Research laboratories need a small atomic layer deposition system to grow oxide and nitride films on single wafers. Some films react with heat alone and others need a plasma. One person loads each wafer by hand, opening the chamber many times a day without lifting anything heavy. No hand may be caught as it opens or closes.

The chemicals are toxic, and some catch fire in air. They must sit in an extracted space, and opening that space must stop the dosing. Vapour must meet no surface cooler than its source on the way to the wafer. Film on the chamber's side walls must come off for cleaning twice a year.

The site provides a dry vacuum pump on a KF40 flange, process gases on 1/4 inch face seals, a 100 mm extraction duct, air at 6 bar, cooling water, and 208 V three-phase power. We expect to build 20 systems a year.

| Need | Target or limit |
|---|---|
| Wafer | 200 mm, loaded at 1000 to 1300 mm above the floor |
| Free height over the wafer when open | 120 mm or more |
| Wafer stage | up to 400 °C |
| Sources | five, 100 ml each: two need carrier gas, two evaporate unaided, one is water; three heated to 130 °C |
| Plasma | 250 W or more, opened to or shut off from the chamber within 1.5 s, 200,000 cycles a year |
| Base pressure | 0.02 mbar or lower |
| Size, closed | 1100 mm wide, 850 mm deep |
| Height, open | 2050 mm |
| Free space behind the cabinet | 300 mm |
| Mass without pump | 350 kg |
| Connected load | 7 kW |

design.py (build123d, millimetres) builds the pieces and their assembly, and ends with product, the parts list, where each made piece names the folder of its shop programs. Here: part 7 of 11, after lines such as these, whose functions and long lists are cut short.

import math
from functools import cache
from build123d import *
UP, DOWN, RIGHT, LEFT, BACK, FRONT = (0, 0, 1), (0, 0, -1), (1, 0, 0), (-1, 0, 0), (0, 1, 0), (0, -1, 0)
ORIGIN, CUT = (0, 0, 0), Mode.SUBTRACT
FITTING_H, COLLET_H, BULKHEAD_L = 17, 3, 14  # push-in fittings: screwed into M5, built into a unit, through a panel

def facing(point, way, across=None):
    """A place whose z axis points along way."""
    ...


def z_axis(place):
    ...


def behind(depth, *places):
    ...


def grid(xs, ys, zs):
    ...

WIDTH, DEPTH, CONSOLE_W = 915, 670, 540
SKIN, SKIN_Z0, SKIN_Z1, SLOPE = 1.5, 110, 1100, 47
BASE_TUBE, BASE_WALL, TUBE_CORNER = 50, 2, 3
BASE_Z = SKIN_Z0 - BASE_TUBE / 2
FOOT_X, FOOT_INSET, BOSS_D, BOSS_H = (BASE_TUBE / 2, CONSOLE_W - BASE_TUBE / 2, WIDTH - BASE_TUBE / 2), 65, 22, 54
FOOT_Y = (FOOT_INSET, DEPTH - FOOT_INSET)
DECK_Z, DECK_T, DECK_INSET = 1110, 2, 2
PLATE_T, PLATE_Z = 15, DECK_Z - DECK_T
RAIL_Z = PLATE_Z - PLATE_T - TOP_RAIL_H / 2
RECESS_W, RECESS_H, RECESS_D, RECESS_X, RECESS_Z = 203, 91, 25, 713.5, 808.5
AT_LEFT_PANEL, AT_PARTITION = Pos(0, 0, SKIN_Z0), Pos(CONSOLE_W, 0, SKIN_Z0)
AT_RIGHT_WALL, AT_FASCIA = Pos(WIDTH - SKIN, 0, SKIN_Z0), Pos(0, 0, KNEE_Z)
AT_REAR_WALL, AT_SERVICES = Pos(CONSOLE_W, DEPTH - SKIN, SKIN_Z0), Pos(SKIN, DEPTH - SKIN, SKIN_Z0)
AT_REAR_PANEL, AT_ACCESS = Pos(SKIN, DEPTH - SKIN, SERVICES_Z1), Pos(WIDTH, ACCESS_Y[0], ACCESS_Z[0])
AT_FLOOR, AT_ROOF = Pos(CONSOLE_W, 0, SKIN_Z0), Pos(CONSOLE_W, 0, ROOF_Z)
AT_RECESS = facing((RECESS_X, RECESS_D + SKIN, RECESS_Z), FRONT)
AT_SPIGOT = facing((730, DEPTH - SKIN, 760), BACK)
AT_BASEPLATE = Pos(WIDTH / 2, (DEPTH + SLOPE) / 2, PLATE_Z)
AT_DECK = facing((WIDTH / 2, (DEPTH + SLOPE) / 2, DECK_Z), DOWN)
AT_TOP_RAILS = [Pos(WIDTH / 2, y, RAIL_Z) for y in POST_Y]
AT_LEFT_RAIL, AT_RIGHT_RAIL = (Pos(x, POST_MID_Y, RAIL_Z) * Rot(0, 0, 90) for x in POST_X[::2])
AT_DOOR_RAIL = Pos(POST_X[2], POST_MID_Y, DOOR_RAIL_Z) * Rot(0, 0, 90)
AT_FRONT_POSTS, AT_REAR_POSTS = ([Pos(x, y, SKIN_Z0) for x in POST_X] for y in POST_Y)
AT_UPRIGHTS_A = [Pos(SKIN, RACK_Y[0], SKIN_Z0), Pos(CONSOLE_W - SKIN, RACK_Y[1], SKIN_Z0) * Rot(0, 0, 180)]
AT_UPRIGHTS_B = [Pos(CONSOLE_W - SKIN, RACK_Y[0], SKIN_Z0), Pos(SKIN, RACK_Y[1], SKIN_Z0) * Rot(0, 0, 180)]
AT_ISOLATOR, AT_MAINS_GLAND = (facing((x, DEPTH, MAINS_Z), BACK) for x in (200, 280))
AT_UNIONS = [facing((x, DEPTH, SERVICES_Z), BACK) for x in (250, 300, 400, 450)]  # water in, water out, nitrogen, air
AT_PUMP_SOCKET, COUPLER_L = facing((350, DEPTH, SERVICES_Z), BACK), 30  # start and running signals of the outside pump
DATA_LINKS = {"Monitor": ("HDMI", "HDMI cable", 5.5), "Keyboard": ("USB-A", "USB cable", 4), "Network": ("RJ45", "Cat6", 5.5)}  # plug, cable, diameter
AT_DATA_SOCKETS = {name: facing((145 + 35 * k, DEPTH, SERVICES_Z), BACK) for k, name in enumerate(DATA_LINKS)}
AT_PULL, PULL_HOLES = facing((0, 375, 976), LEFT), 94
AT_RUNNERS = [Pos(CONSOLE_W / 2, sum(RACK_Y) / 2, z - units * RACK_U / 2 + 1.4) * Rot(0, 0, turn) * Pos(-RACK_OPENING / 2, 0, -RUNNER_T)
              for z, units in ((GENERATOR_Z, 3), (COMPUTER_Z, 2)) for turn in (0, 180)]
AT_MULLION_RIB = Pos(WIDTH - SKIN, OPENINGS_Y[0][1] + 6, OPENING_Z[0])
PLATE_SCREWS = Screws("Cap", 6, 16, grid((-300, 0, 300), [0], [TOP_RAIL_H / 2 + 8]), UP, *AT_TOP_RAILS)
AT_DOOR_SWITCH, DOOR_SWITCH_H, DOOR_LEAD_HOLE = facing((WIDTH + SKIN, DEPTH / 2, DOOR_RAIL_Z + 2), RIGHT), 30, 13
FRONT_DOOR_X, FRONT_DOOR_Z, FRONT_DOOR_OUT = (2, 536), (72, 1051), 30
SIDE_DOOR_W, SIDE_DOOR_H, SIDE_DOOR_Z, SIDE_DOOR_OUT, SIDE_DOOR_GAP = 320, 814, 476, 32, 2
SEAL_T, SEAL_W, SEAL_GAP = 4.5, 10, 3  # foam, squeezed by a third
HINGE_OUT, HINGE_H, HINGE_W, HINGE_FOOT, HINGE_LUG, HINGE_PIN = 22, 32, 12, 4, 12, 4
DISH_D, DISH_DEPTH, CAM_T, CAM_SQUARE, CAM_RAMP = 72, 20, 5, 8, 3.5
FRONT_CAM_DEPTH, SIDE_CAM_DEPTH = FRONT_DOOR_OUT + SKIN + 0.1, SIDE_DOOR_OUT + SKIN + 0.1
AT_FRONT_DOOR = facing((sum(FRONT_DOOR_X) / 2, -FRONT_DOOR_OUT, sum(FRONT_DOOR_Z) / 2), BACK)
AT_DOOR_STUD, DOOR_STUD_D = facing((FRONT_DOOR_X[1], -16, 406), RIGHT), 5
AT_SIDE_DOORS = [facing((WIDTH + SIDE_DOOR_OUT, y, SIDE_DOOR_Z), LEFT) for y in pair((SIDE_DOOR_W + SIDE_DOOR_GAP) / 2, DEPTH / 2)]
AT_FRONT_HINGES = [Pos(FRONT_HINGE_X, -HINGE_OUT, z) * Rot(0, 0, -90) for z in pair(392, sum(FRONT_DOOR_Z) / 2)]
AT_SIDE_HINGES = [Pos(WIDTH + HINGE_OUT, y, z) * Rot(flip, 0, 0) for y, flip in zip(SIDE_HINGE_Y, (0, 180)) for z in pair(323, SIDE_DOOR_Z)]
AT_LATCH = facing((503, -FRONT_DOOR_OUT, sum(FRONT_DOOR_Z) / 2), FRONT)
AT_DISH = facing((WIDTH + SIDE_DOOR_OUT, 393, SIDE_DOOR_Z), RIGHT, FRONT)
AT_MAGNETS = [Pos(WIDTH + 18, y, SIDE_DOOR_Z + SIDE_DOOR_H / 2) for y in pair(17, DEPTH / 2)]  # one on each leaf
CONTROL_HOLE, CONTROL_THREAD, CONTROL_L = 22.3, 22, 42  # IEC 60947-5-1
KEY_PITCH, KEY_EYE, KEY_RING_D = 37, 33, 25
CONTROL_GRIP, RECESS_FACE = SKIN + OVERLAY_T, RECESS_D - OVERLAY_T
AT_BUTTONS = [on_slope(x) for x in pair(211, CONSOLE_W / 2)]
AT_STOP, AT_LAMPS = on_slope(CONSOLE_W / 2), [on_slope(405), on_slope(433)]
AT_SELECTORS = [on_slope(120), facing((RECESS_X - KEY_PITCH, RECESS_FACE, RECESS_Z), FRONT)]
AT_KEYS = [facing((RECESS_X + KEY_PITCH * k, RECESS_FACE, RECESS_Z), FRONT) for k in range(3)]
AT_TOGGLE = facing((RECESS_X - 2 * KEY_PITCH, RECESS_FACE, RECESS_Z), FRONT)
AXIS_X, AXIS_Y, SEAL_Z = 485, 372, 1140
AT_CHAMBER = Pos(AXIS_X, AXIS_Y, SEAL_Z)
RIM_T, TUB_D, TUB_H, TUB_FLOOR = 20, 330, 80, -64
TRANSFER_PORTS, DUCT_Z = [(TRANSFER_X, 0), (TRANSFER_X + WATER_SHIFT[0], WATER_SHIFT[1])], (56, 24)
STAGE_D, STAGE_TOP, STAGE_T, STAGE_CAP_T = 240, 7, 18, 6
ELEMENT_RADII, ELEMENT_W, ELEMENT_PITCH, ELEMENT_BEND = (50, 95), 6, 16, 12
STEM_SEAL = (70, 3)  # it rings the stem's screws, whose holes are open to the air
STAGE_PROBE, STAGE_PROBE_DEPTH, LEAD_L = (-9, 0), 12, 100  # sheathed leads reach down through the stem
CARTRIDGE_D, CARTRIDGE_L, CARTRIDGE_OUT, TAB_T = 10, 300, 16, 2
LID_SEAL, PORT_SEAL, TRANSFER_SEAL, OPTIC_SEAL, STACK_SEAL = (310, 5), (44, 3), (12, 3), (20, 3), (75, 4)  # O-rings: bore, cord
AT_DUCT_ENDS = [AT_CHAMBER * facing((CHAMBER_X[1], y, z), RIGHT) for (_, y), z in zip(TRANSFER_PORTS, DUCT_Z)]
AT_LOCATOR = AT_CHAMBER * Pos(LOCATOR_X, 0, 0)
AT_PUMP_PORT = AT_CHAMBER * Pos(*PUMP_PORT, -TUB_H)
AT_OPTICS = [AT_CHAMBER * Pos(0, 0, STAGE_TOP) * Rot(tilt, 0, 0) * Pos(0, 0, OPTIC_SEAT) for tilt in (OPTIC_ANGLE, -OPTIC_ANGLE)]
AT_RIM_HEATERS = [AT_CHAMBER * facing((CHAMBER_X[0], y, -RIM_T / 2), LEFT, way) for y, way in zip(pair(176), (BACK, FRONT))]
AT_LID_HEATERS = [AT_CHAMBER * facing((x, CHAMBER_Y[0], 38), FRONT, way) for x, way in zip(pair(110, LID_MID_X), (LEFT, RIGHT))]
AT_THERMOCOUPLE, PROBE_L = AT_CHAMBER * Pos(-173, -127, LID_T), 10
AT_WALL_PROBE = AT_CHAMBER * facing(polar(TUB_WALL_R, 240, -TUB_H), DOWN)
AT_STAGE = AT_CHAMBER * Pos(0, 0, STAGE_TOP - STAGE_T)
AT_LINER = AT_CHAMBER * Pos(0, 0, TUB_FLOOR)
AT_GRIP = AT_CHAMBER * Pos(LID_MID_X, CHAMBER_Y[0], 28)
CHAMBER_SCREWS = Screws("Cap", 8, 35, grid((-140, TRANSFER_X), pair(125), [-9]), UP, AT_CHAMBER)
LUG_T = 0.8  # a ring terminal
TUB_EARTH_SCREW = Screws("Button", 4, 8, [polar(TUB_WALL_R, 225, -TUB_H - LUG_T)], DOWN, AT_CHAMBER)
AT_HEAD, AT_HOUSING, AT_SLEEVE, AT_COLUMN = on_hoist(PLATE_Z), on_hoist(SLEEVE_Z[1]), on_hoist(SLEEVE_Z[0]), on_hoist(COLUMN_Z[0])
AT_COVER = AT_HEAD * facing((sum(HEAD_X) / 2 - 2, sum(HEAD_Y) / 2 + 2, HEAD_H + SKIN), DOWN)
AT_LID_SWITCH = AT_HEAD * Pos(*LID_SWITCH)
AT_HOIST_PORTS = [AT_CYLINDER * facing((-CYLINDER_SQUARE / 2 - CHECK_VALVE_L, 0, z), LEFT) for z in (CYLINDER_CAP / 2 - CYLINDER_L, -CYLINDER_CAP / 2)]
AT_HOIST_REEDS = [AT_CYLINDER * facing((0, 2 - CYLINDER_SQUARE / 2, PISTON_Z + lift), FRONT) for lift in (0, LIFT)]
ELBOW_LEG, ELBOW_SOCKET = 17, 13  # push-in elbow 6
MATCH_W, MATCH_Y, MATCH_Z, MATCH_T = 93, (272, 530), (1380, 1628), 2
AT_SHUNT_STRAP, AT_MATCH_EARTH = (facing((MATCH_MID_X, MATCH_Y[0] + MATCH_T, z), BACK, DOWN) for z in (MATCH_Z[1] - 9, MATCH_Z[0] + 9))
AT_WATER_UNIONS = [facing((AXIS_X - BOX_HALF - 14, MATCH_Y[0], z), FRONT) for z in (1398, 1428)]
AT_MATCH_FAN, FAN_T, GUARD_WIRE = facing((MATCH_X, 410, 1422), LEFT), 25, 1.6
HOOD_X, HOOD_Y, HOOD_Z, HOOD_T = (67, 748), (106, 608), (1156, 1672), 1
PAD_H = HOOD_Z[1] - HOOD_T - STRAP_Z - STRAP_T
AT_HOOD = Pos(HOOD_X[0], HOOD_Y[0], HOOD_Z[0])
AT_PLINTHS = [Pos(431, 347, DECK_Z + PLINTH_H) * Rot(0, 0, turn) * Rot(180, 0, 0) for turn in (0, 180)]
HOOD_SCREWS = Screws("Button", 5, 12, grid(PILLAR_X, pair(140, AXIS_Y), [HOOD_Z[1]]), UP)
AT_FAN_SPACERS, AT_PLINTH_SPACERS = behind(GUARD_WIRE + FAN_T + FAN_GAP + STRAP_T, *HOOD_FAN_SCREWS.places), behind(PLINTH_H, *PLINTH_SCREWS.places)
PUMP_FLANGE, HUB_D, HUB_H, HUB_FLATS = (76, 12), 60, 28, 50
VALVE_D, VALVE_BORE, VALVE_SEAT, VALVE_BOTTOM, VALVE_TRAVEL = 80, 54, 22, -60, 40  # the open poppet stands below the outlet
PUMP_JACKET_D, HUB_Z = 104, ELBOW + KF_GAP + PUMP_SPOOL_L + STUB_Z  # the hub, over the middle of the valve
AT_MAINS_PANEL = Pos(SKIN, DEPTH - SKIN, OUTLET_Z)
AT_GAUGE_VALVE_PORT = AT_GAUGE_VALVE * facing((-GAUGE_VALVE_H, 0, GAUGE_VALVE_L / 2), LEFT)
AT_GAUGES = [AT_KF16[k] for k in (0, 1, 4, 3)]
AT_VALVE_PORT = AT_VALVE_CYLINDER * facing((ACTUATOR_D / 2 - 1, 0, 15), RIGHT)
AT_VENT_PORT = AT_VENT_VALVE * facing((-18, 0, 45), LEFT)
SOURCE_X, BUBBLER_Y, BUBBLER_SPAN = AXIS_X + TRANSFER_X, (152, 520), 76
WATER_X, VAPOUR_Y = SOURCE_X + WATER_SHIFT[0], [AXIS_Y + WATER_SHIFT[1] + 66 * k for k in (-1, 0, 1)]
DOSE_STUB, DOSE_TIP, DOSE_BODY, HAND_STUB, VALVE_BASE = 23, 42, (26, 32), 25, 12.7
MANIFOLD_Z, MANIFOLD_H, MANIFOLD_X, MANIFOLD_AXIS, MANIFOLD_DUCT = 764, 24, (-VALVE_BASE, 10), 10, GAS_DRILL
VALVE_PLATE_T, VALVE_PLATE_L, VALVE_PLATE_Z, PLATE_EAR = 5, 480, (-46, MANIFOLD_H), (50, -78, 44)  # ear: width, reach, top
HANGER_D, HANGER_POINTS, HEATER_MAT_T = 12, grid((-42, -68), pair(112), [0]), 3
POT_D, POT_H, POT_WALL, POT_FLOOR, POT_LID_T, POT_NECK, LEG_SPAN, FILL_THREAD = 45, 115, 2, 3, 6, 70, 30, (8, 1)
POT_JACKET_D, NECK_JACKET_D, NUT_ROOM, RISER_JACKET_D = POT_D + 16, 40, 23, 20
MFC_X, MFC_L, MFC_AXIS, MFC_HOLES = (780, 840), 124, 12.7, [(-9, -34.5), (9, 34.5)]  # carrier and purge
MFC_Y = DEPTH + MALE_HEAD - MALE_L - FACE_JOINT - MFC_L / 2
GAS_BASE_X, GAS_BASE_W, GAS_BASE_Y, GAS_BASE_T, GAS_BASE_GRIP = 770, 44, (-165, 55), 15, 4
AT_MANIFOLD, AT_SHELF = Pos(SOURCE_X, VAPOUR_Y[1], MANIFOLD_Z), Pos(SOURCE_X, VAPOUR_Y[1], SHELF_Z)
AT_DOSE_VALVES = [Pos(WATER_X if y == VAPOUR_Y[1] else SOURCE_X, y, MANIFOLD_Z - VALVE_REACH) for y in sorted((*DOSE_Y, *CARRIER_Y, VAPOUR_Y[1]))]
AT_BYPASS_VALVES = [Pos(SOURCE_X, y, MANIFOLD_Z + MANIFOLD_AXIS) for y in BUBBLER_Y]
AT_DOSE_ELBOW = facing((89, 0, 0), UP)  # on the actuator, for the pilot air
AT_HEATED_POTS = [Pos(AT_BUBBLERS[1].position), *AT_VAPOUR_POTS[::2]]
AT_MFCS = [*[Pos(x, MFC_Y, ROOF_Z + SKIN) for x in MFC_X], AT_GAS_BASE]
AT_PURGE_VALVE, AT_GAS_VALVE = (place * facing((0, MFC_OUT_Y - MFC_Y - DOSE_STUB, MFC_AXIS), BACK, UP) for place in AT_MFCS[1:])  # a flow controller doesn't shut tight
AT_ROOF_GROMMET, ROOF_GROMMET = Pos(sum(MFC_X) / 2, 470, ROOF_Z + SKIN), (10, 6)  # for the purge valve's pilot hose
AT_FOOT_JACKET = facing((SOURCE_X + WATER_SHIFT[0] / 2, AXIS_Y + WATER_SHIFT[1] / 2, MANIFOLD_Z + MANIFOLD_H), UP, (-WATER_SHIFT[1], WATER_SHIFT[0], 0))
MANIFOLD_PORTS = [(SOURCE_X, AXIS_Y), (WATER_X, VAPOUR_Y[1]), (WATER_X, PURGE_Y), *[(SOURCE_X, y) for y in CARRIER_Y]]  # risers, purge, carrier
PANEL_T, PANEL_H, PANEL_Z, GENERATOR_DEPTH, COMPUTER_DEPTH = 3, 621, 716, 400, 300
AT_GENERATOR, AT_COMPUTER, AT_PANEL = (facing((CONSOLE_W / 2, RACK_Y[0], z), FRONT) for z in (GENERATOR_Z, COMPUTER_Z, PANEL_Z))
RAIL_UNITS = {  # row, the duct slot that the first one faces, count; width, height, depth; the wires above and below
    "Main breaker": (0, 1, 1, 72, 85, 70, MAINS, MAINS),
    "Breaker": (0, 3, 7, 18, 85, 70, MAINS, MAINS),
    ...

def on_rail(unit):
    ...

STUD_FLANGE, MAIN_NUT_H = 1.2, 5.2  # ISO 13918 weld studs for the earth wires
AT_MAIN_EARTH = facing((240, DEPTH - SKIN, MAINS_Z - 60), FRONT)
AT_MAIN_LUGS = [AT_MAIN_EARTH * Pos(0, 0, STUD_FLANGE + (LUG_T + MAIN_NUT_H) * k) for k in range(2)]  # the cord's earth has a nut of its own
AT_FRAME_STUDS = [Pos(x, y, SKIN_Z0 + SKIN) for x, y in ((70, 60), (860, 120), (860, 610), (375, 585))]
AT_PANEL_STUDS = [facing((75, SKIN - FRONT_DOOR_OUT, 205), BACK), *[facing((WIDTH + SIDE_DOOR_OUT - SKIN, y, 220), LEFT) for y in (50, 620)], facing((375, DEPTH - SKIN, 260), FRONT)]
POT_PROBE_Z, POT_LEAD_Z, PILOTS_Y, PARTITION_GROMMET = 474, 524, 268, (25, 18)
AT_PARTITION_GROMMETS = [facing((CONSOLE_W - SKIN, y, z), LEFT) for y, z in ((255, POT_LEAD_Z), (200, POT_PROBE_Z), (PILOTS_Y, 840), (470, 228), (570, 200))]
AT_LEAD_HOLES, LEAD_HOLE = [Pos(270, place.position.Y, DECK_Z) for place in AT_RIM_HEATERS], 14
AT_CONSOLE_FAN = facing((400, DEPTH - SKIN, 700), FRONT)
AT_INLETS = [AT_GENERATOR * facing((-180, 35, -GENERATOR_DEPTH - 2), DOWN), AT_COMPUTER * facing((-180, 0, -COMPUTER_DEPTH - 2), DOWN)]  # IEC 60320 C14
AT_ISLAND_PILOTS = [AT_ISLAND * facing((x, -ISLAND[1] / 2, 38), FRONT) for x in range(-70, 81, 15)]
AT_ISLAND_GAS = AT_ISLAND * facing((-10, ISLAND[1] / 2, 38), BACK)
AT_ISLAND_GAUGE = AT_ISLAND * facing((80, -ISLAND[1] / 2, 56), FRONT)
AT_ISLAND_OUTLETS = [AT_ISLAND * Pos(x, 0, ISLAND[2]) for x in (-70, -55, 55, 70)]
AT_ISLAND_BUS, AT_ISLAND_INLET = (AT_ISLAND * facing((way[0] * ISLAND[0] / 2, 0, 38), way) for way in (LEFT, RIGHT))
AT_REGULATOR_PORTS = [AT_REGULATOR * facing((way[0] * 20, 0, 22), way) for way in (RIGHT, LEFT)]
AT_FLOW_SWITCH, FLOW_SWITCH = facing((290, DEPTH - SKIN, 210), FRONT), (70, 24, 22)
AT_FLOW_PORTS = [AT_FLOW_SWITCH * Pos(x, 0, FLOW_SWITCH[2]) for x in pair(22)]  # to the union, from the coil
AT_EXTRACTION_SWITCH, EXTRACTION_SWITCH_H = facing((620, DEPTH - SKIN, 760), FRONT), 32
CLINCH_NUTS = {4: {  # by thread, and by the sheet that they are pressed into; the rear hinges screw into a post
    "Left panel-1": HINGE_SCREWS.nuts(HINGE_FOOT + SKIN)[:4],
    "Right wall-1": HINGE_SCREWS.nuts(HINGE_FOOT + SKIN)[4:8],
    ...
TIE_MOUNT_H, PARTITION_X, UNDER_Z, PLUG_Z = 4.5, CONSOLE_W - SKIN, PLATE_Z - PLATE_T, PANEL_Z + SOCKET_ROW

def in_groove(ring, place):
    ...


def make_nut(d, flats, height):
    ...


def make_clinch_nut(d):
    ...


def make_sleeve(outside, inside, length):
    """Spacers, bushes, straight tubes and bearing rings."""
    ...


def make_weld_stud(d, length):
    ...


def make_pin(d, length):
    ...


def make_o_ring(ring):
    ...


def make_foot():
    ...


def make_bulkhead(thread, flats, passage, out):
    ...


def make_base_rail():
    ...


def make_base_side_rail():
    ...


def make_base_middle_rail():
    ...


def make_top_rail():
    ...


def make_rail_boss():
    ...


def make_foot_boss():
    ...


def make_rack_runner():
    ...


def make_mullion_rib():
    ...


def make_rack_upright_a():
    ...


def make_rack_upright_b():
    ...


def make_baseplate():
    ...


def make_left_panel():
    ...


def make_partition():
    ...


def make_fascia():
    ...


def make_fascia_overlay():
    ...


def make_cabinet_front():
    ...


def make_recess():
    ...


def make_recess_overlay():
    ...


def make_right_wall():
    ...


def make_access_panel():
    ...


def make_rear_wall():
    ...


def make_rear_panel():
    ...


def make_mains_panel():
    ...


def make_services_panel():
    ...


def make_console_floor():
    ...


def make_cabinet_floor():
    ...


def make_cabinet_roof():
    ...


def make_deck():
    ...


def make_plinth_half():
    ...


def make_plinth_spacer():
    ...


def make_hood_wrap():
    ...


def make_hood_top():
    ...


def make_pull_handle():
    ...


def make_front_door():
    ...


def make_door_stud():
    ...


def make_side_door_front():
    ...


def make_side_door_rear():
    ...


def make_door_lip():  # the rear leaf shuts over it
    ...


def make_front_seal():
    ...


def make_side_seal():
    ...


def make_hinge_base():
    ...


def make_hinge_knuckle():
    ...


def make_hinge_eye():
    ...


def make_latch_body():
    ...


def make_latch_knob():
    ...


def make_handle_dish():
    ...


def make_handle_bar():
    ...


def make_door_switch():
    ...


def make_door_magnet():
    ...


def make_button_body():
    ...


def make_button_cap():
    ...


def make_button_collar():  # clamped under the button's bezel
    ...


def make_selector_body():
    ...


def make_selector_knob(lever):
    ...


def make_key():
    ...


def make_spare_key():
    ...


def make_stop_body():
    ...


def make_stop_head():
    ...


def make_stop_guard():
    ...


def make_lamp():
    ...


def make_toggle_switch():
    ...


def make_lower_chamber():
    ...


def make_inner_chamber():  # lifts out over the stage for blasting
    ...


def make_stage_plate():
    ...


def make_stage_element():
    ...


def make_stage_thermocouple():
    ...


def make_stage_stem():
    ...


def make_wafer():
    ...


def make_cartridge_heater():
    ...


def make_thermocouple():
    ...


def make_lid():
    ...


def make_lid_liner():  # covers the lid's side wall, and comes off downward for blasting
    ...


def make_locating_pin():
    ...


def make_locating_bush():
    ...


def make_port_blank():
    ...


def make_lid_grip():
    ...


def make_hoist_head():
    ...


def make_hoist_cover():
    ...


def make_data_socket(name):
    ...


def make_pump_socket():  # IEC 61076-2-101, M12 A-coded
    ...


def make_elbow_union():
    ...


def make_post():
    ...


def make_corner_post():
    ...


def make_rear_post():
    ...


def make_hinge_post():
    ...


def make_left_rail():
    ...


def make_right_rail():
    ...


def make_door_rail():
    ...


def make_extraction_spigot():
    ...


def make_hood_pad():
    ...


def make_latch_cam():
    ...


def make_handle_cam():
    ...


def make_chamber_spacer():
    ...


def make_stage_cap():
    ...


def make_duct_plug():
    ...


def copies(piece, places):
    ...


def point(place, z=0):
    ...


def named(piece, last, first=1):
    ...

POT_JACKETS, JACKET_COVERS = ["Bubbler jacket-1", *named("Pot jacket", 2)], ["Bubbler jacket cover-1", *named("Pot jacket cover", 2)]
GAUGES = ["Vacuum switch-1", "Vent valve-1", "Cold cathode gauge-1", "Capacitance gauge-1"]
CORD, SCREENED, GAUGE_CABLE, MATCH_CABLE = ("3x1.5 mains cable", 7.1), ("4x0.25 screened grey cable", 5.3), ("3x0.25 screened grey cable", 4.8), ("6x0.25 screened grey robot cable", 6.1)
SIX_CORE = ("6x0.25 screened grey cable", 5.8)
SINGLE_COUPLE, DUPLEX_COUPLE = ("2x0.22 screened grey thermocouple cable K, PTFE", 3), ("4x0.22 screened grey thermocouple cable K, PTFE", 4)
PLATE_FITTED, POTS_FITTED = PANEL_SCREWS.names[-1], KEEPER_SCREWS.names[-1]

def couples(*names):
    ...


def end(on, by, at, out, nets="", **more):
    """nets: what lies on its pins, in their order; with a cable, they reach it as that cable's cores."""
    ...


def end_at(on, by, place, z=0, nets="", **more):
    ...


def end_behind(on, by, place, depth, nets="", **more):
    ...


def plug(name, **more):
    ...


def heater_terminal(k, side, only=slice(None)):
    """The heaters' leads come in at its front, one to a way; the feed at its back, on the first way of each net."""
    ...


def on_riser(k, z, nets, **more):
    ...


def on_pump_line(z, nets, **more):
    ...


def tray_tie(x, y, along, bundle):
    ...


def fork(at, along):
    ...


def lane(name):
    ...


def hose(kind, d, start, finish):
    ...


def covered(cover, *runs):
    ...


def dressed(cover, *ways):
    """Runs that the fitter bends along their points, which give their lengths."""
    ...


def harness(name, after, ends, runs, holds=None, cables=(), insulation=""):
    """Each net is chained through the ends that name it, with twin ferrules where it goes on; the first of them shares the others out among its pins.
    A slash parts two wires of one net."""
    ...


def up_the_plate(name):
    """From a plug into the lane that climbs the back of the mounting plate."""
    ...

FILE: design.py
def chamber_harnesses():
    def rim(k):
        return end_at(f"Cartridge heater-{k + 1}", "lead", AT_RIM_HEATERS[k], CARTRIDGE_OUT, "RIM_HEAT RIM_B")

    def through_deck(k):
        return [*[point(AT_LEAD_HOLES[k], z) for z in (-50, SEAL_Z - RIM_T / 2 - DECK_Z)], "heater"]

    gauges = (("M8 3", 45, 20, "VIN VACUUM", {}), ("M8 3", 75, 19, "VENT GND", {}),
              ("D-sub 9", 55, 30, "VIN GND HIGH_VACUUM CATHODE_ON", {"cable": SCREENED}), ("D-sub 9", 100, 33, "VIN GND PRESSURE", {"cable": GAUGE_CABLE}))
    return [
        harness("Chamber heaters", PLATE_FITTED, {"plug": plug("chamber heaters"), "terminal": heater_terminal(2, BACK)},
                dressed("braid", [*up_the_plate("heater riser"), (175, 150, 1081), "terminal"]), insulation="PTFE"),
        harness("Front rim leads", PLATE_FITTED, {"terminal": heater_terminal(2, FRONT, slice(2)), "heater": rim(0)},
                dressed("sleeve", ["terminal", (270, 172, 1081), (270, 175, 1060), *through_deck(0)]), insulation="PTFE"),
        harness("Rear rim leads", PLATE_FITTED,
                {"terminal": heater_terminal(2, FRONT, slice(2, 5)), "heater": rim(1),
                 "earth": end("Lower chamber-1", "ring M4", point(TUB_EARTH_SCREW.places[0], -LUG_T), LEFT, "PE", row=DOWN)},
                [*dressed("sleeve", ["terminal", (306, 158, 1083), *lane("under left"), (306, 525, 1085), (306, 548, 1060), *through_deck(1)]),
                 *dressed(None, ["under left 1", (306, 261, 1085), (330, 261, 1058), "earth"])], insulation="PTFE"),
        harness("Chamber leads", PLATE_FITTED,
                {"terminal": heater_terminal(2, FRONT, slice(5, None)),
                 "stage": end_behind("Stage element-1", "lead", AT_STAGE, LEAD_L, "STAGE_HEAT STAGE_B", row=BACK, pitch=ELEMENT_PITCH),
                 "pump line": on_pump_line(VALVE_BOTTOM + 16, "SPOOL_HEAT LINE_B"), **{f"riser {k}": on_riser(k, 1020, "RISER_HEAT LINE_B") for k in (1, 2)}},
                dressed("sleeve", ["terminal", *lane("under front"), (480, 134, 1084), (480, 190, 1020), "tub", (485, 340, 1000), (485, AXIS_Y, 1000), "stage"],
                        *[["tub", (480, 305, 1020), (600, y, 1020), f"riser {k}"] for k, (_, y) in enumerate(MANIFOLD_PORTS[:2], 1)],
                        ["tub", (480, 305, 1020), (480, 340, 940), (495, 345, 850), (497, 385, 817), "pump line"]),
                {"tub": fork((480, 290, 1020), BACK)}, insulation="PTFE"),
        harness("Chamber signals", PLATE_FITTED,
                {"plug": plug("chamber signals"), "wall": end_at("Thermocouple-2", "lead", AT_WALL_PROBE, 18, couples("RIM", "RIM_LIMIT"), cable=DUPLEX_COUPLE),
                 "stage": end_behind("Stage thermocouple-1", "lead", AT_STAGE * Pos(*STAGE_PROBE), LEAD_L, couples("STAGE", "STAGE_LIMIT"), cable=DUPLEX_COUPLE),
                 **{f"gauge {k + 1}": end_at(GAUGES[k], by, facing(point(AT_GAUGES[k], along), DOWN), radius, nets, row=z_axis(AT_GAUGES[k]), keyed="marked sleeves", **more)
                    for k, (by, along, radius, nets, more) in enumerate(gauges)},
                 "lid": end_behind("Lid switch-1", "lead", AT_LID_SWITCH, 20, "VIN GND SHUT"), "spool": on_pump_line(HUB_Z - HUB_H, couples("SPOOL"), cable=SINGLE_COUPLE)},
                [*dressed("braid", [*up_the_plate("gauge riser"), (357, 144, 1005), "probes", (357, 260, 1005), (325, 390, 1046), (267, 434, 1046), "lid"],
                          ["gauge riser 3", (357, 144, 872), "gauge turn", (470, 144, 872), (530, 205, 872), *lane("passage"), (530, 570, 872), (500, 589, 927), (430, 589, 927), "gauge 2"],
                          ["passage 3", (530, 452, 872), (530, 452, 900), (537, 452, 925), "gauge 1"]),
                 *dressed(None, ["probes", (357, 210, 1005), (407, 236, 1005), "wall"], ["passage 2", (530, 372, 872), (476, 372, 900), "stage"],
                          ["passage 2", (530, 362, 872), (522, 360, 925), (502, 380, 967), "spool"],
                          ["gauge riser 3", (357, 144, 855), (310, 410, 855), (290, 452, 855), (229, 452, 855), "gauge 3"], ["gauge turn", (430, 144, 872), (430, 290, 872), "gauge 4"])],
                {"probes": fork((357, 185, 1005), BACK)}, insulation="PTFE"),
    ]

def console_harnesses():
    return [
        harness("Fascia and bay", PLATE_FITTED,
                {"plug": plug("fascia"), "stop": end_behind("Stop body-1", "screw", AT_STOP, CONTROL_L, "S11 S12 S21 S22"),
                 "door": end_behind("Door switch-1", "M8 4", AT_DOOR_SWITCH, 0, "SHUT GUARD1 VACUUM GUARD2"),
                 "selector": end_behind("Selector body-1", "screw", AT_SELECTORS[0], CONTROL_L, "VIN/controls RAISE"),
                 **{side: end_behind(f"Button body-{k + 1}", "screw", AT_BUTTONS[k], CONTROL_L, f"VIN/controls {side}") for k, side in enumerate(("LEFT", "RIGHT"))},
                 "power": end_behind("Power lamp-1", "solder", AT_LAMPS[0], 16, "VIN/controls GND/lamps"), "system": end_behind("System lamp-1", "solder", AT_LAMPS[1], 16, "SYSTEM GND/lamps"),
                 "riser": on_riser(1, 985, couples("RISER"), cable=SINGLE_COUPLE),
                 **{gas: end_at(f"Flow controller-{k + 1}", "D-sub 9", AT_MFCS[k], 125, f"VIN GND {gas}_SET {gas}_FLOW", row=BACK, keyed="marked sleeves", cable=SCREENED)
                    for k, gas in enumerate(("CARRIER", "PURGE"))}},
                [*dressed("braid", [*up_the_plate("fascia riser"), (307, 144, 1045), (345, 103, RAIL_Z), *lane("bay front"), (878, 103, RAIL_Z), *lane("bay side")],
                          ["fascia riser 4", (307, 144, 1035), (295, 122, 1034), "rail"]),
                 *dressed(None, ["bay side 3", (878, 462, RAIL_Z), (MFC_X[0], MFC_Y, 1076), "CARRIER"], ["bay side 3", (878, 475, RAIL_Z), (MFC_X[1], MFC_Y, 1076), "PURGE"],
                          ["bay front 2", (570, 103, RAIL_Z), (625, 130, 1086), "riser probe", (625, 220, 1086), (625, 290, 985), (625, AXIS_Y, 985), "riser"]),
                 *covered("sleeve", ["bay side 2", 270, (868, 340, 1030), (825, 335, 950), (858, 335, 906), "door"]),
                 ["rail", 70, "stop"], ["rail", 150, (260, 82, 1034), "rail left"], ["rail left", 60, "selector"], ["rail left", 125, (80, 76, 1034), "LEFT"],
                 ["rail", 85, "rail right"], ["rail right", 85, (403, 58, 1042), "power"], ["rail right", 115, (430, 60, 1040), "system"], ["rail right", 140, (462, 76, 1034), "RIGHT"]],
                {"rail": fork((295, 110, 1034), FRONT)}, insulation="PTFE"),
        harness("Rack power", PLATE_FITTED,
                {"plug": plug("rack power"), "generator": end_at("RF generator-1", "C13", AT_INLETS[0], 0, "RF_A RF_B PE", row=RIGHT, cable=CORD),
                 "computer": end_at("Computer-1", "C13", AT_INLETS[1], 0, "PC_A PC_B PE", row=RIGHT, cable=CORD)},
                [*covered("ties", ["plug", 148, (138, 230, 420), "tray", 144, (35, 335, 411), "cords 1", 80, "cords 2"]),
                 ["cords 2", 290, (25, 535, 400), (88, 605, 330), (92, 612, 275), "generator"], ["cords 2", 175, (35, 520, 390), (75, 522, 345), "computer"]],
                {"tray": tray_tie(100, 285, (-0.8, 0.6, 0), 14)}),
        harness("Rack signals", PLATE_FITTED,
                {"plug": plug("rack signals"), "island": end_at("Valve island-1", "M12 8", AT_ISLAND_BUS, 0, "SAFE BUS_A GND BUS_B HANDS PROCESS", cable=SIX_CORE),
                 "generator": end_behind("RF generator-1", "D-sub 9", AT_GENERATOR * Pos(170, 40), GENERATOR_DEPTH, "GND RF_ON RF_SET RF_BACK RF_LOCK1 RF_LOCK2", row=RIGHT, cable=SIX_CORE),
                 "water": end_at("Flow switch-1", "lead", facing(point(AT_FLOW_SWITCH, 14), UP), FLOW_SWITCH[1] / 2, "EXTRACT WATER"),
                 "pump": end_behind("Pump socket-1", "lead", AT_PUMP_SOCKET, BULKHEAD_L, "SAFE GND PUMP_ON PUMP_RUNS"),
                 **{net: end_at(f"Hoist reed switch-{k + 1}", "lead", AT_HOIST_REEDS[k], 4, f"VIN {net}") for k, net in enumerate(("LOWERED", "RAISED"))},
                 "fan": end_at("Console fan-1", "Micro-Fit 2", facing(point(AT_CONSOLE_FAN, FAN_T / 2), DOWN), 60, "VIN GND", row=RIGHT)},
                [*dressed("grey sleeve", ["plug", "split", (407, 215, PLUG_Z), (529, 330, 425), *lane("rack"), (531, 550, 425), *lane("fan riser")],
                          ["split", (407, 275, PLUG_Z), (392, 295, 407), "tray 1", "tray 2", (247, 295, 407), (247, 295, 453), "LOWERED"],
                          ["tray 2", (270, 295, 407), (260, 330, 480), "reed", (260, 330, 560), (247, 312, 582), (247, 312, 603), "RAISED"]),
                 *dressed(None, ["split", (407, 218, PLUG_Z), (500, 235, 500), "island"], ["rack 2", (529, 555, 425), (440, 605, 380), (440, 605, 255), "generator"]),
                 *covered("grey sleeve", ["fan riser 2", 290, (505, 570, 680), (440, 620, 595), (400, 650, 595), "fan"], ["rack 2", 325, (490, 570, 400), (355, 622, 310), "rear"],
                          ["rear", 85, "water"], ["rear", 115, (345, 625, 185), "pump"])],
                {"split": fork((407, 185, PLUG_Z), BACK), "rear": fork((330, 630, 255), DOWN), "tray 1": tray_tie(370, 295, LEFT, 5), "tray 2": tray_tie(290, 295, LEFT, 5)}),
        harness("Network", PLATE_FITTED, {"controller": end_at("Controller-1", "RJ45", on_rail("Controller")[0], RAIL_UNITS["Controller"][5], row=RIGHT, exit=DOWN),
                                          "computer": end_at("Computer-1", "RJ45", AT_COMPUTER * Pos(-80, 0), PANEL_T, row=RIGHT)},
                [["controller", 475, (207, 16, 640), (200, 0, 500), (190, 30, 360), "computer"]], cables=[hose("Cat6", 5.5, "controller", "computer")]),
        *[harness(f"{name} link", PLATE_FITTED,
                  {"computer": end_behind("Computer-1", by, AT_COMPUTER * Pos(25 * k - 90, -35), COMPUTER_DEPTH, row=RIGHT),
                   "socket": end_behind(f"{name} socket-1", by, AT_DATA_SOCKETS[name], COUPLER_L, row=RIGHT)},
                  [["computer", 265, (180 + 25 * k, 545, 295), (165 + 30 * k, 580, 255), (AT_DATA_SOCKETS[name].position.X, 578, 200), "socket"]], cables=[hose(cable, d, "computer", "socket")])
          for k, (name, (by, cable, d)) in enumerate(DATA_LINKS.items())],
        *[harness(f"Earth strap {k + 1}", PLATE_FITTED,
                  {"frame": end(f"Earth stud-{k + 1}", "ring M4", point(AT_FRAME_STUDS[k], STUD_FLANGE), out, "PE/main", row=UP),
                   "panel": end(f"Earth stud-{k + 5}", "ring M4", point(AT_PANEL_STUDS[k], STUD_FLANGE), onward, "PE/main", row=z_axis(AT_PANEL_STUDS[k]))},
                  [["frame", *way, "panel"]], insulation="flex")
          for k, (out, onward, way) in enumerate(((FRONT, DOWN, [205, (95, 10, 135)]), (BACK, BACK, [330, (875, 190, 170), (925, 150, 220)]),
                                                  (FRONT, FRONT, [275, (875, 550, 170), (925, 560, 220)]), (BACK, DOWN, [195, (375, 650, 130), (375, 640, 200)])))],
    ]


def cabinet_harnesses():
    def on_jacket(k, z):
        return facing((SOURCE_X - POT_D / 2 - 8, AT_HEATED_POTS[k - 1].position.Y, z), LEFT)

    mat, foot = AT_MANIFOLD * facing((-VALVE_BASE - VALVE_PLATE_T, 0, 0), LEFT), AT_FOOT_JACKET * facing((2 - NECK_JACKET_D / 2, 0, 50), LEFT)
    pots, lead, probe, foot_probe = (1, 2, 3), POT_LEAD_Z, POT_PROBE_Z, foot * Pos(18, -18)
    return [
        harness("Cabinet heaters", PLATE_FITTED, {"plug": plug("cabinet heaters"), "terminal": heater_terminal(3, BACK)},
                dressed("braid", ["plug", (210, 255, PLUG_Z), (250, 255, 408), "tray", (285, 255, 408), (297, 243, 416), "terminal"]), {"tray": tray_tie(270, 255, RIGHT, 8)}, insulation="PTFE"),
        harness("Cabinet leads", POTS_FITTED,
                {"terminal": heater_terminal(3, FRONT),
                 **{f"pot {k}": end_at(POT_JACKETS[k - 1], "lead", on_jacket(k, lead), 0, f"POT{k}_HEAT LINE_B PE") for k in pots},
                 "manifold": end_at("Manifold heater-1", "lead", mat, 10, "LINE_HEAT LINE_B"), "foot": end_at("Foot jacket-1", "lead", foot, 0, "FOOT_HEAT LINE_B")},
                dressed("sleeve", ["terminal", (385, 245, 416), (420, 255, 409), "tray", (520, 255, 409), (520, 255, lead), "cabinet", (586, 255, lead), (586, 280, lead), (548, 318, lead),
                                   *lane("pot leads"), (548, BUBBLER_Y[1], lead), "pot 1"],
                        ["cabinet", (592, 255, lead), (622, VAPOUR_Y[0], lead), "pot 2"], ["pot leads 2", (548, VAPOUR_Y[2], lead), "pot 3"],
                        ["pot leads 1", (548, 366, lead), *lane("manifold lead"), (547, 366, MANIFOLD_Z), point(mat, 55), "manifold"],
                        ["manifold lead 2", (547, 366, foot.position.Z), point(foot, 50), "foot"]),
                {"tray": tray_tie(450, 255, RIGHT, 10), "cabinet": fork((570, 255, lead), RIGHT)}, insulation="PTFE"),
        harness("Cabinet signals", POTS_FITTED,
                {"plug": plug("cabinet signals", fitted_in_place=True), "toggle": end_behind("Toggle switch-1", "solder", AT_TOGGLE, 28, "VIN/controls TOGGLE"),
                 "mode": end_behind("Selector body-2", "screw", AT_SELECTORS[1], CONTROL_L, "VIN/controls MODE"),
                 **{f"key {k}": end_behind(f"Key switch-{k}", "screw", place, CONTROL_L, f"VIN/controls KEY{k}") for k, place in enumerate(AT_KEYS, 1)},
                 **{f"pot {k}": end_at(POT_JACKETS[k - 1], "M8 3", on_jacket(k, probe), 0, couples(f"POT{k}"), keyed="marked sleeves", cable=SINGLE_COUPLE) for k in pots},
                 "manifold": end_at("Manifold heater-1", "lead", mat * Pos(140, 0), HEATER_MAT_T, couples("LINE", "LINE_LIMIT"), cable=DUPLEX_COUPLE),
                 "foot": end_at("Foot jacket-1", "lead", foot_probe, 0, couples("FOOT"), cable=SINGLE_COUPLE),
                 "extraction": end_at("Extraction switch-1", "screw", AT_EXTRACTION_SWITCH, EXTRACTION_SWITCH_H, "VIN EXTRACT"),
                 "gas": end_at("Flow controller-3", "D-sub 9", AT_MFCS[2], 125, "VIN GND PLASMA_SET PLASMA_FLOW", row=BACK, cable=SCREENED)},
                [*dressed("braid", ["plug", (457, 185, PLUG_Z), (490, 200, probe), "cabinet", (585, 200, probe), "pots", (585, 255, probe), (548, 310, probe), *lane("pot probes"),
                                    (548, 570, probe), *lane("cabinet rear"), (548, 570, 760), (620, 600, 760), "extraction"],
                          ["cabinet", (572, 200, probe), (547, 120, 510), (547, 96, 550), *lane("recess"), (547, 96, 873), *lane("keys")]),
                 *dressed(None, ["pots", (585, VAPOUR_Y[0], probe), "pot 2"], ["pot probes 1", (548, VAPOUR_Y[2], probe), "pot 3"], ["pot probes 2", (548, BUBBLER_Y[1], probe), "pot 1"],
                          ["cabinet rear 2", (548, 570, 750), (590, 476, MANIFOLD_Z), "manifold"],
                          ["cabinet rear 2", (547, 570, 760), (546, 535, 856), *lane("foot probe"), (546, 385, 856), point(foot_probe, 50), "foot"],
                          ["pot probes 2", (548, 661, probe), (560, 661, 325), *lane("gas signals"), *grid([GAS_BASE_X], (661, MFC_Y), [325]), "gas"]),
                 *dressed("sleeve", *[[f"keys {1 + k // 3}", *grid([RECESS_X + KEY_PITCH * (k - 2)], [96], (873, RECESS_Z)), control]
                                      for k, control in enumerate(("toggle", "mode", "key 1", "key 2", "key 3"))])],
                {"cabinet": fork((556, 200, probe), RIGHT), "pots": fork((585, 240, probe), BACK)}, insulation="PTFE"),
    ]


def air_harnesses():
    valves = sorted(zip(named("Dose valve", 7) + named("Bypass valve", 2), AT_DOSE_VALVES + AT_BYPASS_VALVES), key=lambda valve: valve[1].position.Y)
    valves.append(("Dose valve-9", AT_PURGE_VALVE))
    pilots = range(1, len(valves) + 1)

    def line(name, d, start, finish, *way):
        return harness(name, PLATE_FITTED, {"from": start, "to": finish}, [["from", *way, "to"]], cables=[hose(f"clear PU hose {d}x{4 if d == 6 else 2.5}", d, "from", "to")])

    def island(place):
        return end_at("Valve island-1", "fitting", place, COLLET_H)

    drops = (("roof front 2", 160), ("roof front 2", 105), ("roof front 1", 145), ("roof 2", 155), ("roof rear 1", 145), ("roof rear 2", 145), ("roof rear 3", 145),
             ("roof rear 4", 105), ("roof rear 4", 165))
    return [
        line("Air supply", 6, end_behind("Bulkhead union-4", "fitting", AT_UNIONS[3], BULKHEAD_L), end_at("Regulator-1", "fitting", AT_REGULATOR_PORTS[0], COLLET_H), 260, (465, 612, 200), (505, 605, 305)),
        line("Regulated air", 6, end_at("Regulator-1", "fitting", AT_REGULATOR_PORTS[1], COLLET_H), island(AT_ISLAND_INLET), 270, (513, 455, 360), (510, 485, 420), (502, 540, 465)),
        line("Hoist up", 6, island(AT_ISLAND_OUTLETS[1]), end_at("Air fitting 6-1", "fitting", AT_HOIST_PORTS[0], FITTING_H), 490, (330, 430, 450), (165, 445, 425), (125, 405, 420)),
        line("Hoist down", 6, island(AT_ISLAND_OUTLETS[0]), end_at("Air fitting 6-2", "fitting", AT_HOIST_PORTS[1], FITTING_H), 520, (330, 430, 570), (165, 440, 645), (125, 400, 655)),
        line("Isolation valve air", 4, island(AT_ISLAND_PILOTS[-1]), end_at("Air fitting 4-3", "fitting", AT_VALVE_PORT, FITTING_H),
             95, "isolation 1", 60, "isolation 2", 105),
        line("Gauge valve air", 4, island(AT_ISLAND_GAUGE), end_at("Air fitting 4-4", "fitting", AT_GAUGE_VALVE_PORT, FITTING_H), 435, (455, 505, 625), (355, 495, 750), (328, 456, 860)),
        harness("Water return", PLATE_FITTED,
                {"switch": end_at("Flow switch-1", "fitting", AT_FLOW_PORTS[0], COLLET_H), "union": end_behind("Bulkhead union-2", "fitting", AT_UNIONS[1], BULKHEAD_L)},
                [["switch", 140, (266, 615, 212), (284, 594, 190), (302, 618, 168), "union"]], cables=[hose("black PU hose 6x4", 6, "switch", "union")]),
        line("Gas valve air", 4, island(AT_ISLAND_GAS), end_at("Dose valve-8", "fitting", AT_GAS_VALVE * AT_DOSE_ELBOW, ELBOW_LEG),
             125, (503, 392, 420), "gas pilot", 455, (522, 412, 270), (500, 452, 232), *[point(AT_PARTITION_GROMMETS[3], z) for z in (15, -20)], (745, 482, 228)),
        line("Vent nitrogen", 6, end_behind("Bulkhead union-3", "fitting", AT_UNIONS[2], BULKHEAD_L), end_at("Air fitting 6-3", "fitting", AT_VENT_PORT, FITTING_H),
             490, (400, 618, 210), (425, 630, 400), (510, 592, 530), "vent 1", 140, "vent 2", 275, (512, 548, 865), (475, 540, 922), (436, 557, 930)),
        harness("Dose valve air", PLATE_FITTED,
                {**{f"pilot {k}": island(AT_ISLAND_PILOTS[k - 1]) for k in pilots},
                 **{f"valve {k}": end_at(valve, "fitting", place * AT_DOSE_ELBOW, ELBOW_LEG) for k, (valve, place) in enumerate(valves, 1)}},
                [*[[f"pilot {k}", length, "gather"] for k, length in zip(pilots, (130, 125, 120, 120, 125, 125, 135, 140, 150, 162))],
                 *covered("ties", ["gather", 345, (470, 320, 780), *[point(AT_PARTITION_GROMMETS[2], z) for z in (20, -20)], "roof 1", 95, "roof 2"]),
                 ["roof 2", 75, "roof front 1", 45, "roof front 2"], ["roof 2", 80, "roof rear 1", 55, "roof rear 2", 75, "roof rear 3", 45, "roof rear 4"],
                 ["roof rear 2", 320, (772, 410, 858), (800, 452, 846), *[point(AT_ROOF_GROMMET, z) for z in (-12, 15)], (820, 485, 950), (838, 470, 982), f"valve {len(valves)}"],
                 *[[mount, length, point(place * AT_DOSE_ELBOW, 60), f"valve {k}"] for k, ((mount, length), (_, place)) in enumerate(zip(drops, valves), 1)]],
                {"gather": fork((495, 370, 660), UP)}, [hose("clear PU hose 4x2.5", 4, f"pilot {k}", f"valve {k}") for k in pilots]),
    ]


if __name__ == "__main__":
    assembly = Compound(children=[
        # frame
        *copies(make_base_rail(), [Pos(WIDTH / 2, BASE_TUBE / 2, BASE_Z), Pos(WIDTH / 2, DEPTH - BASE_TUBE / 2, BASE_Z) * Rot(0, 0, 180)]),  # Base rail
        *copies(make_base_side_rail(), [Pos(x, DEPTH / 2, BASE_Z) * Rot(0, 0, turn) for x, turn in zip(FOOT_X[::2], (-90, 90))]),  # Base side rail
        Pos(FOOT_X[1], DEPTH / 2, BASE_Z) * Rot(0, 0, 90) * make_base_middle_rail(),  # Base middle rail-1
        *copies(make_foot_boss(), [Pos(point) for point in grid(FOOT_X, FOOT_Y, [SKIN_Z0 - BOSS_H])]),  # Foot boss
        *copies(make_foot(), [Pos(point) for point in grid(FOOT_X, FOOT_Y, [0])]),  # Foot
        *copies(make_nut(12, 18, 10.8), [Pos(point) for point in grid(FOOT_X, FOOT_Y, [SKIN_Z0 - BOSS_H - 10.8])]),  # Foot nut
        *copies(make_post(), AT_FRONT_POSTS[:2]),  # Post
        AT_FRONT_POSTS[2] * make_corner_post(),  # Corner post-1
        *copies(make_rear_post(), AT_REAR_POSTS[:2]),  # Rear post
        AT_REAR_POSTS[2] * make_hinge_post(),  # Hinge post-1
        *copies(make_top_rail(), AT_TOP_RAILS),  # Top rail
        *copies(make_rail_boss(), [Pos(place.position.X, place.position.Y, PLATE_Z - PLATE_T) for place in PLATE_SCREWS.places]),  # Rail boss
        AT_LEFT_RAIL * make_left_rail(),  # Left rail-1
        AT_RIGHT_RAIL * make_right_rail(),  # Right rail-1
        AT_DOOR_RAIL * make_door_rail(),  # Door rail-1
        *copies(make_rack_upright_a(), AT_UPRIGHTS_A),  # Rack upright A
        *copies(make_rack_upright_b(), AT_UPRIGHTS_B),  # Rack upright B
        *copies(make_rack_runner(), AT_RUNNERS),  # Rack runner
        AT_BASEPLATE * make_baseplate(),  # Baseplate-1
        # skin
        AT_LEFT_PANEL * make_left_panel(),  # Left panel-1
        AT_PARTITION * make_partition(),  # Partition-1
        AT_FASCIA * make_fascia(),  # Fascia-1
        AT_PARTITION * make_cabinet_front(),  # Cabinet front-1
        AT_RECESS * make_recess(),  # Recess-1
        AT_RIGHT_WALL * make_right_wall(),  # Right wall-1
        AT_MULLION_RIB * make_mullion_rib(),  # Mullion rib-1
        AT_ACCESS * make_access_panel(),  # Access panel-1
        AT_REAR_WALL * make_rear_wall(),  # Rear wall-1
        AT_SPIGOT * make_extraction_spigot(),  # Extraction spigot-1
        AT_REAR_PANEL * make_rear_panel(),  # Rear panel-1
        AT_MAINS_PANEL * make_mains_panel(),  # Mains panel-1
        AT_SERVICES * make_services_panel(),  # Services panel-1
        Pos(CONSOLE_W / 2, DEPTH / 2, SKIN_Z0) * make_console_floor(),  # Console floor-1
        AT_FLOOR * make_cabinet_floor(),  # Cabinet floor-1
        AT_ROOF * make_cabinet_roof(),  # Cabinet roof-1
        AT_DECK * make_deck(),  # Deck-1
        *copies(make_plinth_half(), AT_PLINTHS),  # Plinth half
        *copies(make_plinth_spacer(), AT_PLINTH_SPACERS),  # Plinth spacer
        AT_HOOD * make_hood_wrap(),  # Hood wrap-1
        AT_HOOD * make_hood_top(),  # Hood top-1
        *copies(make_hood_pad(), [place * Pos(0, 0, -HOOD_T - PAD_H) for place in HOOD_SCREWS.places]),  # Hood pad
        AT_PULL * make_pull_handle(),  # Pull handle-1
        AT_MAINS_GLAND * make_bulkhead(25, 30, 15, 28),  # Mains gland-1
        AT_MAINS_GLAND * Pos(0, 0, -SKIN - 6) * make_nut(25, 32, 6),  # Gland nut-1
        *copies(make_bulkhead(12, 17, 4.6, 22), AT_UNIONS),  # Bulkhead union
        AT_PUMP_SOCKET * make_pump_socket(),  # Pump socket-1
        AT_DATA_SOCKETS["Monitor"] * make_data_socket("Monitor"),  # Monitor socket-1
        AT_DATA_SOCKETS["Keyboard"] * make_data_socket("Keyboard"),  # Keyboard socket-1
        AT_DATA_SOCKETS["Network"] * make_data_socket("Network"),  # Network socket-1
        *copies(make_elbow_union(), AT_WATER_UNIONS),  # Elbow union
        *copies(make_nut(12, 16, 3), behind(SKIN + 3, *AT_UNIONS, AT_PUMP_SOCKET) + behind(CONTROL_GRIP + 3, AT_TOGGLE) + behind(MATCH_T + 3, *AT_WATER_UNIONS)),  # Lock nut M12
        AT_MAIN_EARTH * make_weld_stud(6, 16),  # Main earth stud-1
        *copies(make_nut(6, 10, MAIN_NUT_H), behind(-LUG_T, *AT_MAIN_LUGS)),  # Main earth nut
        *copies(make_weld_stud(4, 10), AT_FRAME_STUDS + AT_PANEL_STUDS),  # Earth stud
        *copies(make_nut(4, 7, 3.2), behind(-STUD_FLANGE - LUG_T, *AT_FRAME_STUDS, *AT_PANEL_STUDS) + behind(-LUG_T, AT_MATCH_EARTH)),  # Earth nut
        # doors
        AT_FRONT_DOOR * make_front_door(),  # Front door-1
        AT_DOOR_STUD * make_door_stud(),  # Door stud-1
        AT_SIDE_DOORS[0] * make_side_door_front(),  # Side door front-1
        AT_SIDE_DOORS[1] * make_side_door_rear(),  # Side door rear-1
        Pos(WIDTH + SEAL_GAP, DEPTH / 2, SIDE_DOOR_Z) * make_door_lip(),  # Door lip-1
        AT_FRONT_DOOR * Pos(0, 0, FRONT_DOOR_OUT - SEAL_T) * make_front_seal(),  # Front seal-1
        facing((WIDTH, DEPTH / 2, SIDE_DOOR_Z), RIGHT) * make_side_seal(),  # Side seal-1

        *copies(make_hinge_base(), AT_FRONT_HINGES + AT_SIDE_HINGES),  # Hinge base
        *copies(make_clinch_nut(4), sum(CLINCH_NUTS[4].values(), [])),  # Clinch nut M4
        *copies(make_clinch_nut(3), sum(CLINCH_NUTS[3].values(), [])),  # Clinch nut M3
        *copies(make_hinge_knuckle(), AT_SIDE_HINGES),  # Hinge knuckle
        *copies(make_pin(HINGE_PIN, HINGE_H), [place * Pos(0, 0, -HINGE_H / 2) for place in AT_SIDE_HINGES]),  # Hinge pin
        *copies(make_pin(HINGE_PIN, 20), [place * Pos(0, 0, -HINGE_LUG / 2) for place in AT_FRONT_HINGES]),  # Door pin
        *copies(make_hinge_eye(), [place * Pos(0, 0, HINGE_LUG / 2) for place in AT_FRONT_HINGES]),  # Hinge eye
        AT_LATCH * make_latch_body(),  # Latch body-1
        AT_LATCH * make_latch_knob(),  # Latch knob-1
        AT_LATCH * Pos(0, 0, -FRONT_CAM_DEPTH) * make_latch_cam(),  # Latch cam-1
        AT_DISH * make_handle_dish(),  # Handle dish-1
        AT_DISH * make_handle_bar(),  # Handle bar-1
        AT_DISH * Pos(0, 0, -SKIN - 6) * make_sleeve(DISH_D + 10, DISH_D, 6),  # Handle nut-1
        AT_DISH * Pos(0, 0, -SIDE_CAM_DEPTH) * make_handle_cam(),  # Handle cam-1
        AT_DOOR_SWITCH * make_door_switch(),  # Door switch-1
        *copies(make_door_magnet(), AT_MAGNETS),  # Door magnet
        # controls
        AT_STOP * make_fascia_overlay(),  # Fascia overlay-1
        AT_KEYS[0] * make_recess_overlay(),  # Recess overlay-1
        *copies(make_button_body(), AT_BUTTONS),  # Button body
        *copies(make_button_cap(), AT_BUTTONS),  # Button cap
        *copies(make_button_collar(), AT_BUTTONS),  # Button collar
        *copies(make_selector_body(), AT_SELECTORS),  # Selector body
        AT_SELECTORS[0] * Rot(0, 0, 150) * make_selector_knob(21),  # Selector knob-1
        AT_SELECTORS[1] * Rot(0, 0, 135) * make_selector_knob(11),  # Orange knob-1
        *copies(make_selector_body(), AT_KEYS),  # Key switch
        *copies(make_key(), AT_KEYS),  # Key
        *copies(make_o_ring((KEY_RING_D - 1.5, 1.5)), [place * Pos(0, -KEY_RING_D / 2, KEY_EYE) for place in AT_KEYS]),  # Key ring
        *copies(make_spare_key(), [place * Pos(0, -KEY_RING_D - 9, KEY_EYE) for place in AT_KEYS]),  # Spare key
        AT_STOP * make_stop_body(),  # Stop body-1
        AT_STOP * make_stop_head(),  # Stop head-1
        AT_STOP * make_stop_guard(),  # Stop guard-1
        *copies(make_nut(CONTROL_THREAD, 26, 5), behind(CONTROL_GRIP + 5, *AT_BUTTONS, AT_STOP, *AT_SELECTORS, *AT_KEYS) + behind(SKIN + 5, AT_LATCH, *AT_DATA_SOCKETS.values())),  # Panel nut
        AT_LAMPS[0] * make_lamp(),  # Power lamp-1
        AT_LAMPS[1] * make_lamp(),  # System lamp-1
        *copies(make_nut(6, 10, 5.2), behind(CONTROL_GRIP + 5.2, *AT_LAMPS)),  # Nut M6
        AT_TOGGLE * make_toggle_switch(),  # Toggle switch-1
        # chamber
        *copies(make_chamber_spacer(), [Pos(place.position.X, place.position.Y, PLATE_Z) for place in CHAMBER_SCREWS.places]),  # Chamber spacer
        AT_CHAMBER * make_lower_chamber(),  # Lower chamber-1
        AT_LINER * make_inner_chamber(),  # Inner chamber-1
        AT_STAGE * make_stage_plate(),  # Stage plate-1
        AT_STAGE * make_stage_element(),  # Stage element-1
        AT_STAGE * Pos(*STAGE_PROBE) * make_stage_thermocouple(),  # Stage thermocouple-1
        AT_CHAMBER * Pos(0, 0, STAGE_TOP - STAGE_T - STAGE_CAP_T) * make_stage_cap(),  # Stage cap-1
        AT_LINER * make_stage_stem(),  # Stage stem-1
        AT_CHAMBER * Pos(0, 0, STAGE_TOP) * make_wafer(),  # Wafer-1
        in_groove(STEM_SEAL, AT_LINER) * make_o_ring(STEM_SEAL),  # Stem seal-1
        in_groove(PORT_SEAL, AT_PUMP_PORT) * make_o_ring(PORT_SEAL),  # Port seal-1
        *copies(make_cartridge_heater(), AT_RIM_HEATERS + AT_LID_HEATERS),  # Cartridge heater
        AT_CHAMBER * make_lid(),  # Lid-1
        AT_CHAMBER * make_lid_liner(),  # Lid liner-1
        *copies(make_duct_plug(), [place * facing(ORIGIN, DOWN) for place in AT_DUCT_ENDS]),  # Duct plug
        AT_LOCATOR * make_locating_pin(),  # Locating pin-1
        AT_LOCATOR * make_locating_bush(),  # Locating bush-1
        in_groove(LID_SEAL, AT_CHAMBER * facing(ORIGIN, DOWN)) * make_o_ring(LID_SEAL),  # Lid seal-1
        *copies(make_o_ring(TRANSFER_SEAL), [in_groove(TRANSFER_SEAL, AT_CHAMBER * facing((*port, z), way)) for z, way in ((0, DOWN), (-RIM_T, UP)) for port in TRANSFER_PORTS]),  # Transfer seal
        *copies(make_port_blank(), AT_OPTICS),  # Port blank
        *copies(make_o_ring(OPTIC_SEAL), [in_groove(OPTIC_SEAL, place * facing(ORIGIN, DOWN)) for place in AT_OPTICS]),  # Optic seal
        *copies(make_thermocouple(), [AT_THERMOCOUPLE, AT_WALL_PROBE]),  # Thermocouple
        AT_GRIP * make_lid_grip(),  # Lid grip-1
        # hoist
        AT_HEAD * make_hoist_head(),  # Hoist head-1
        AT_COVER * make_hoist_cover(),  # Hoist cover-1
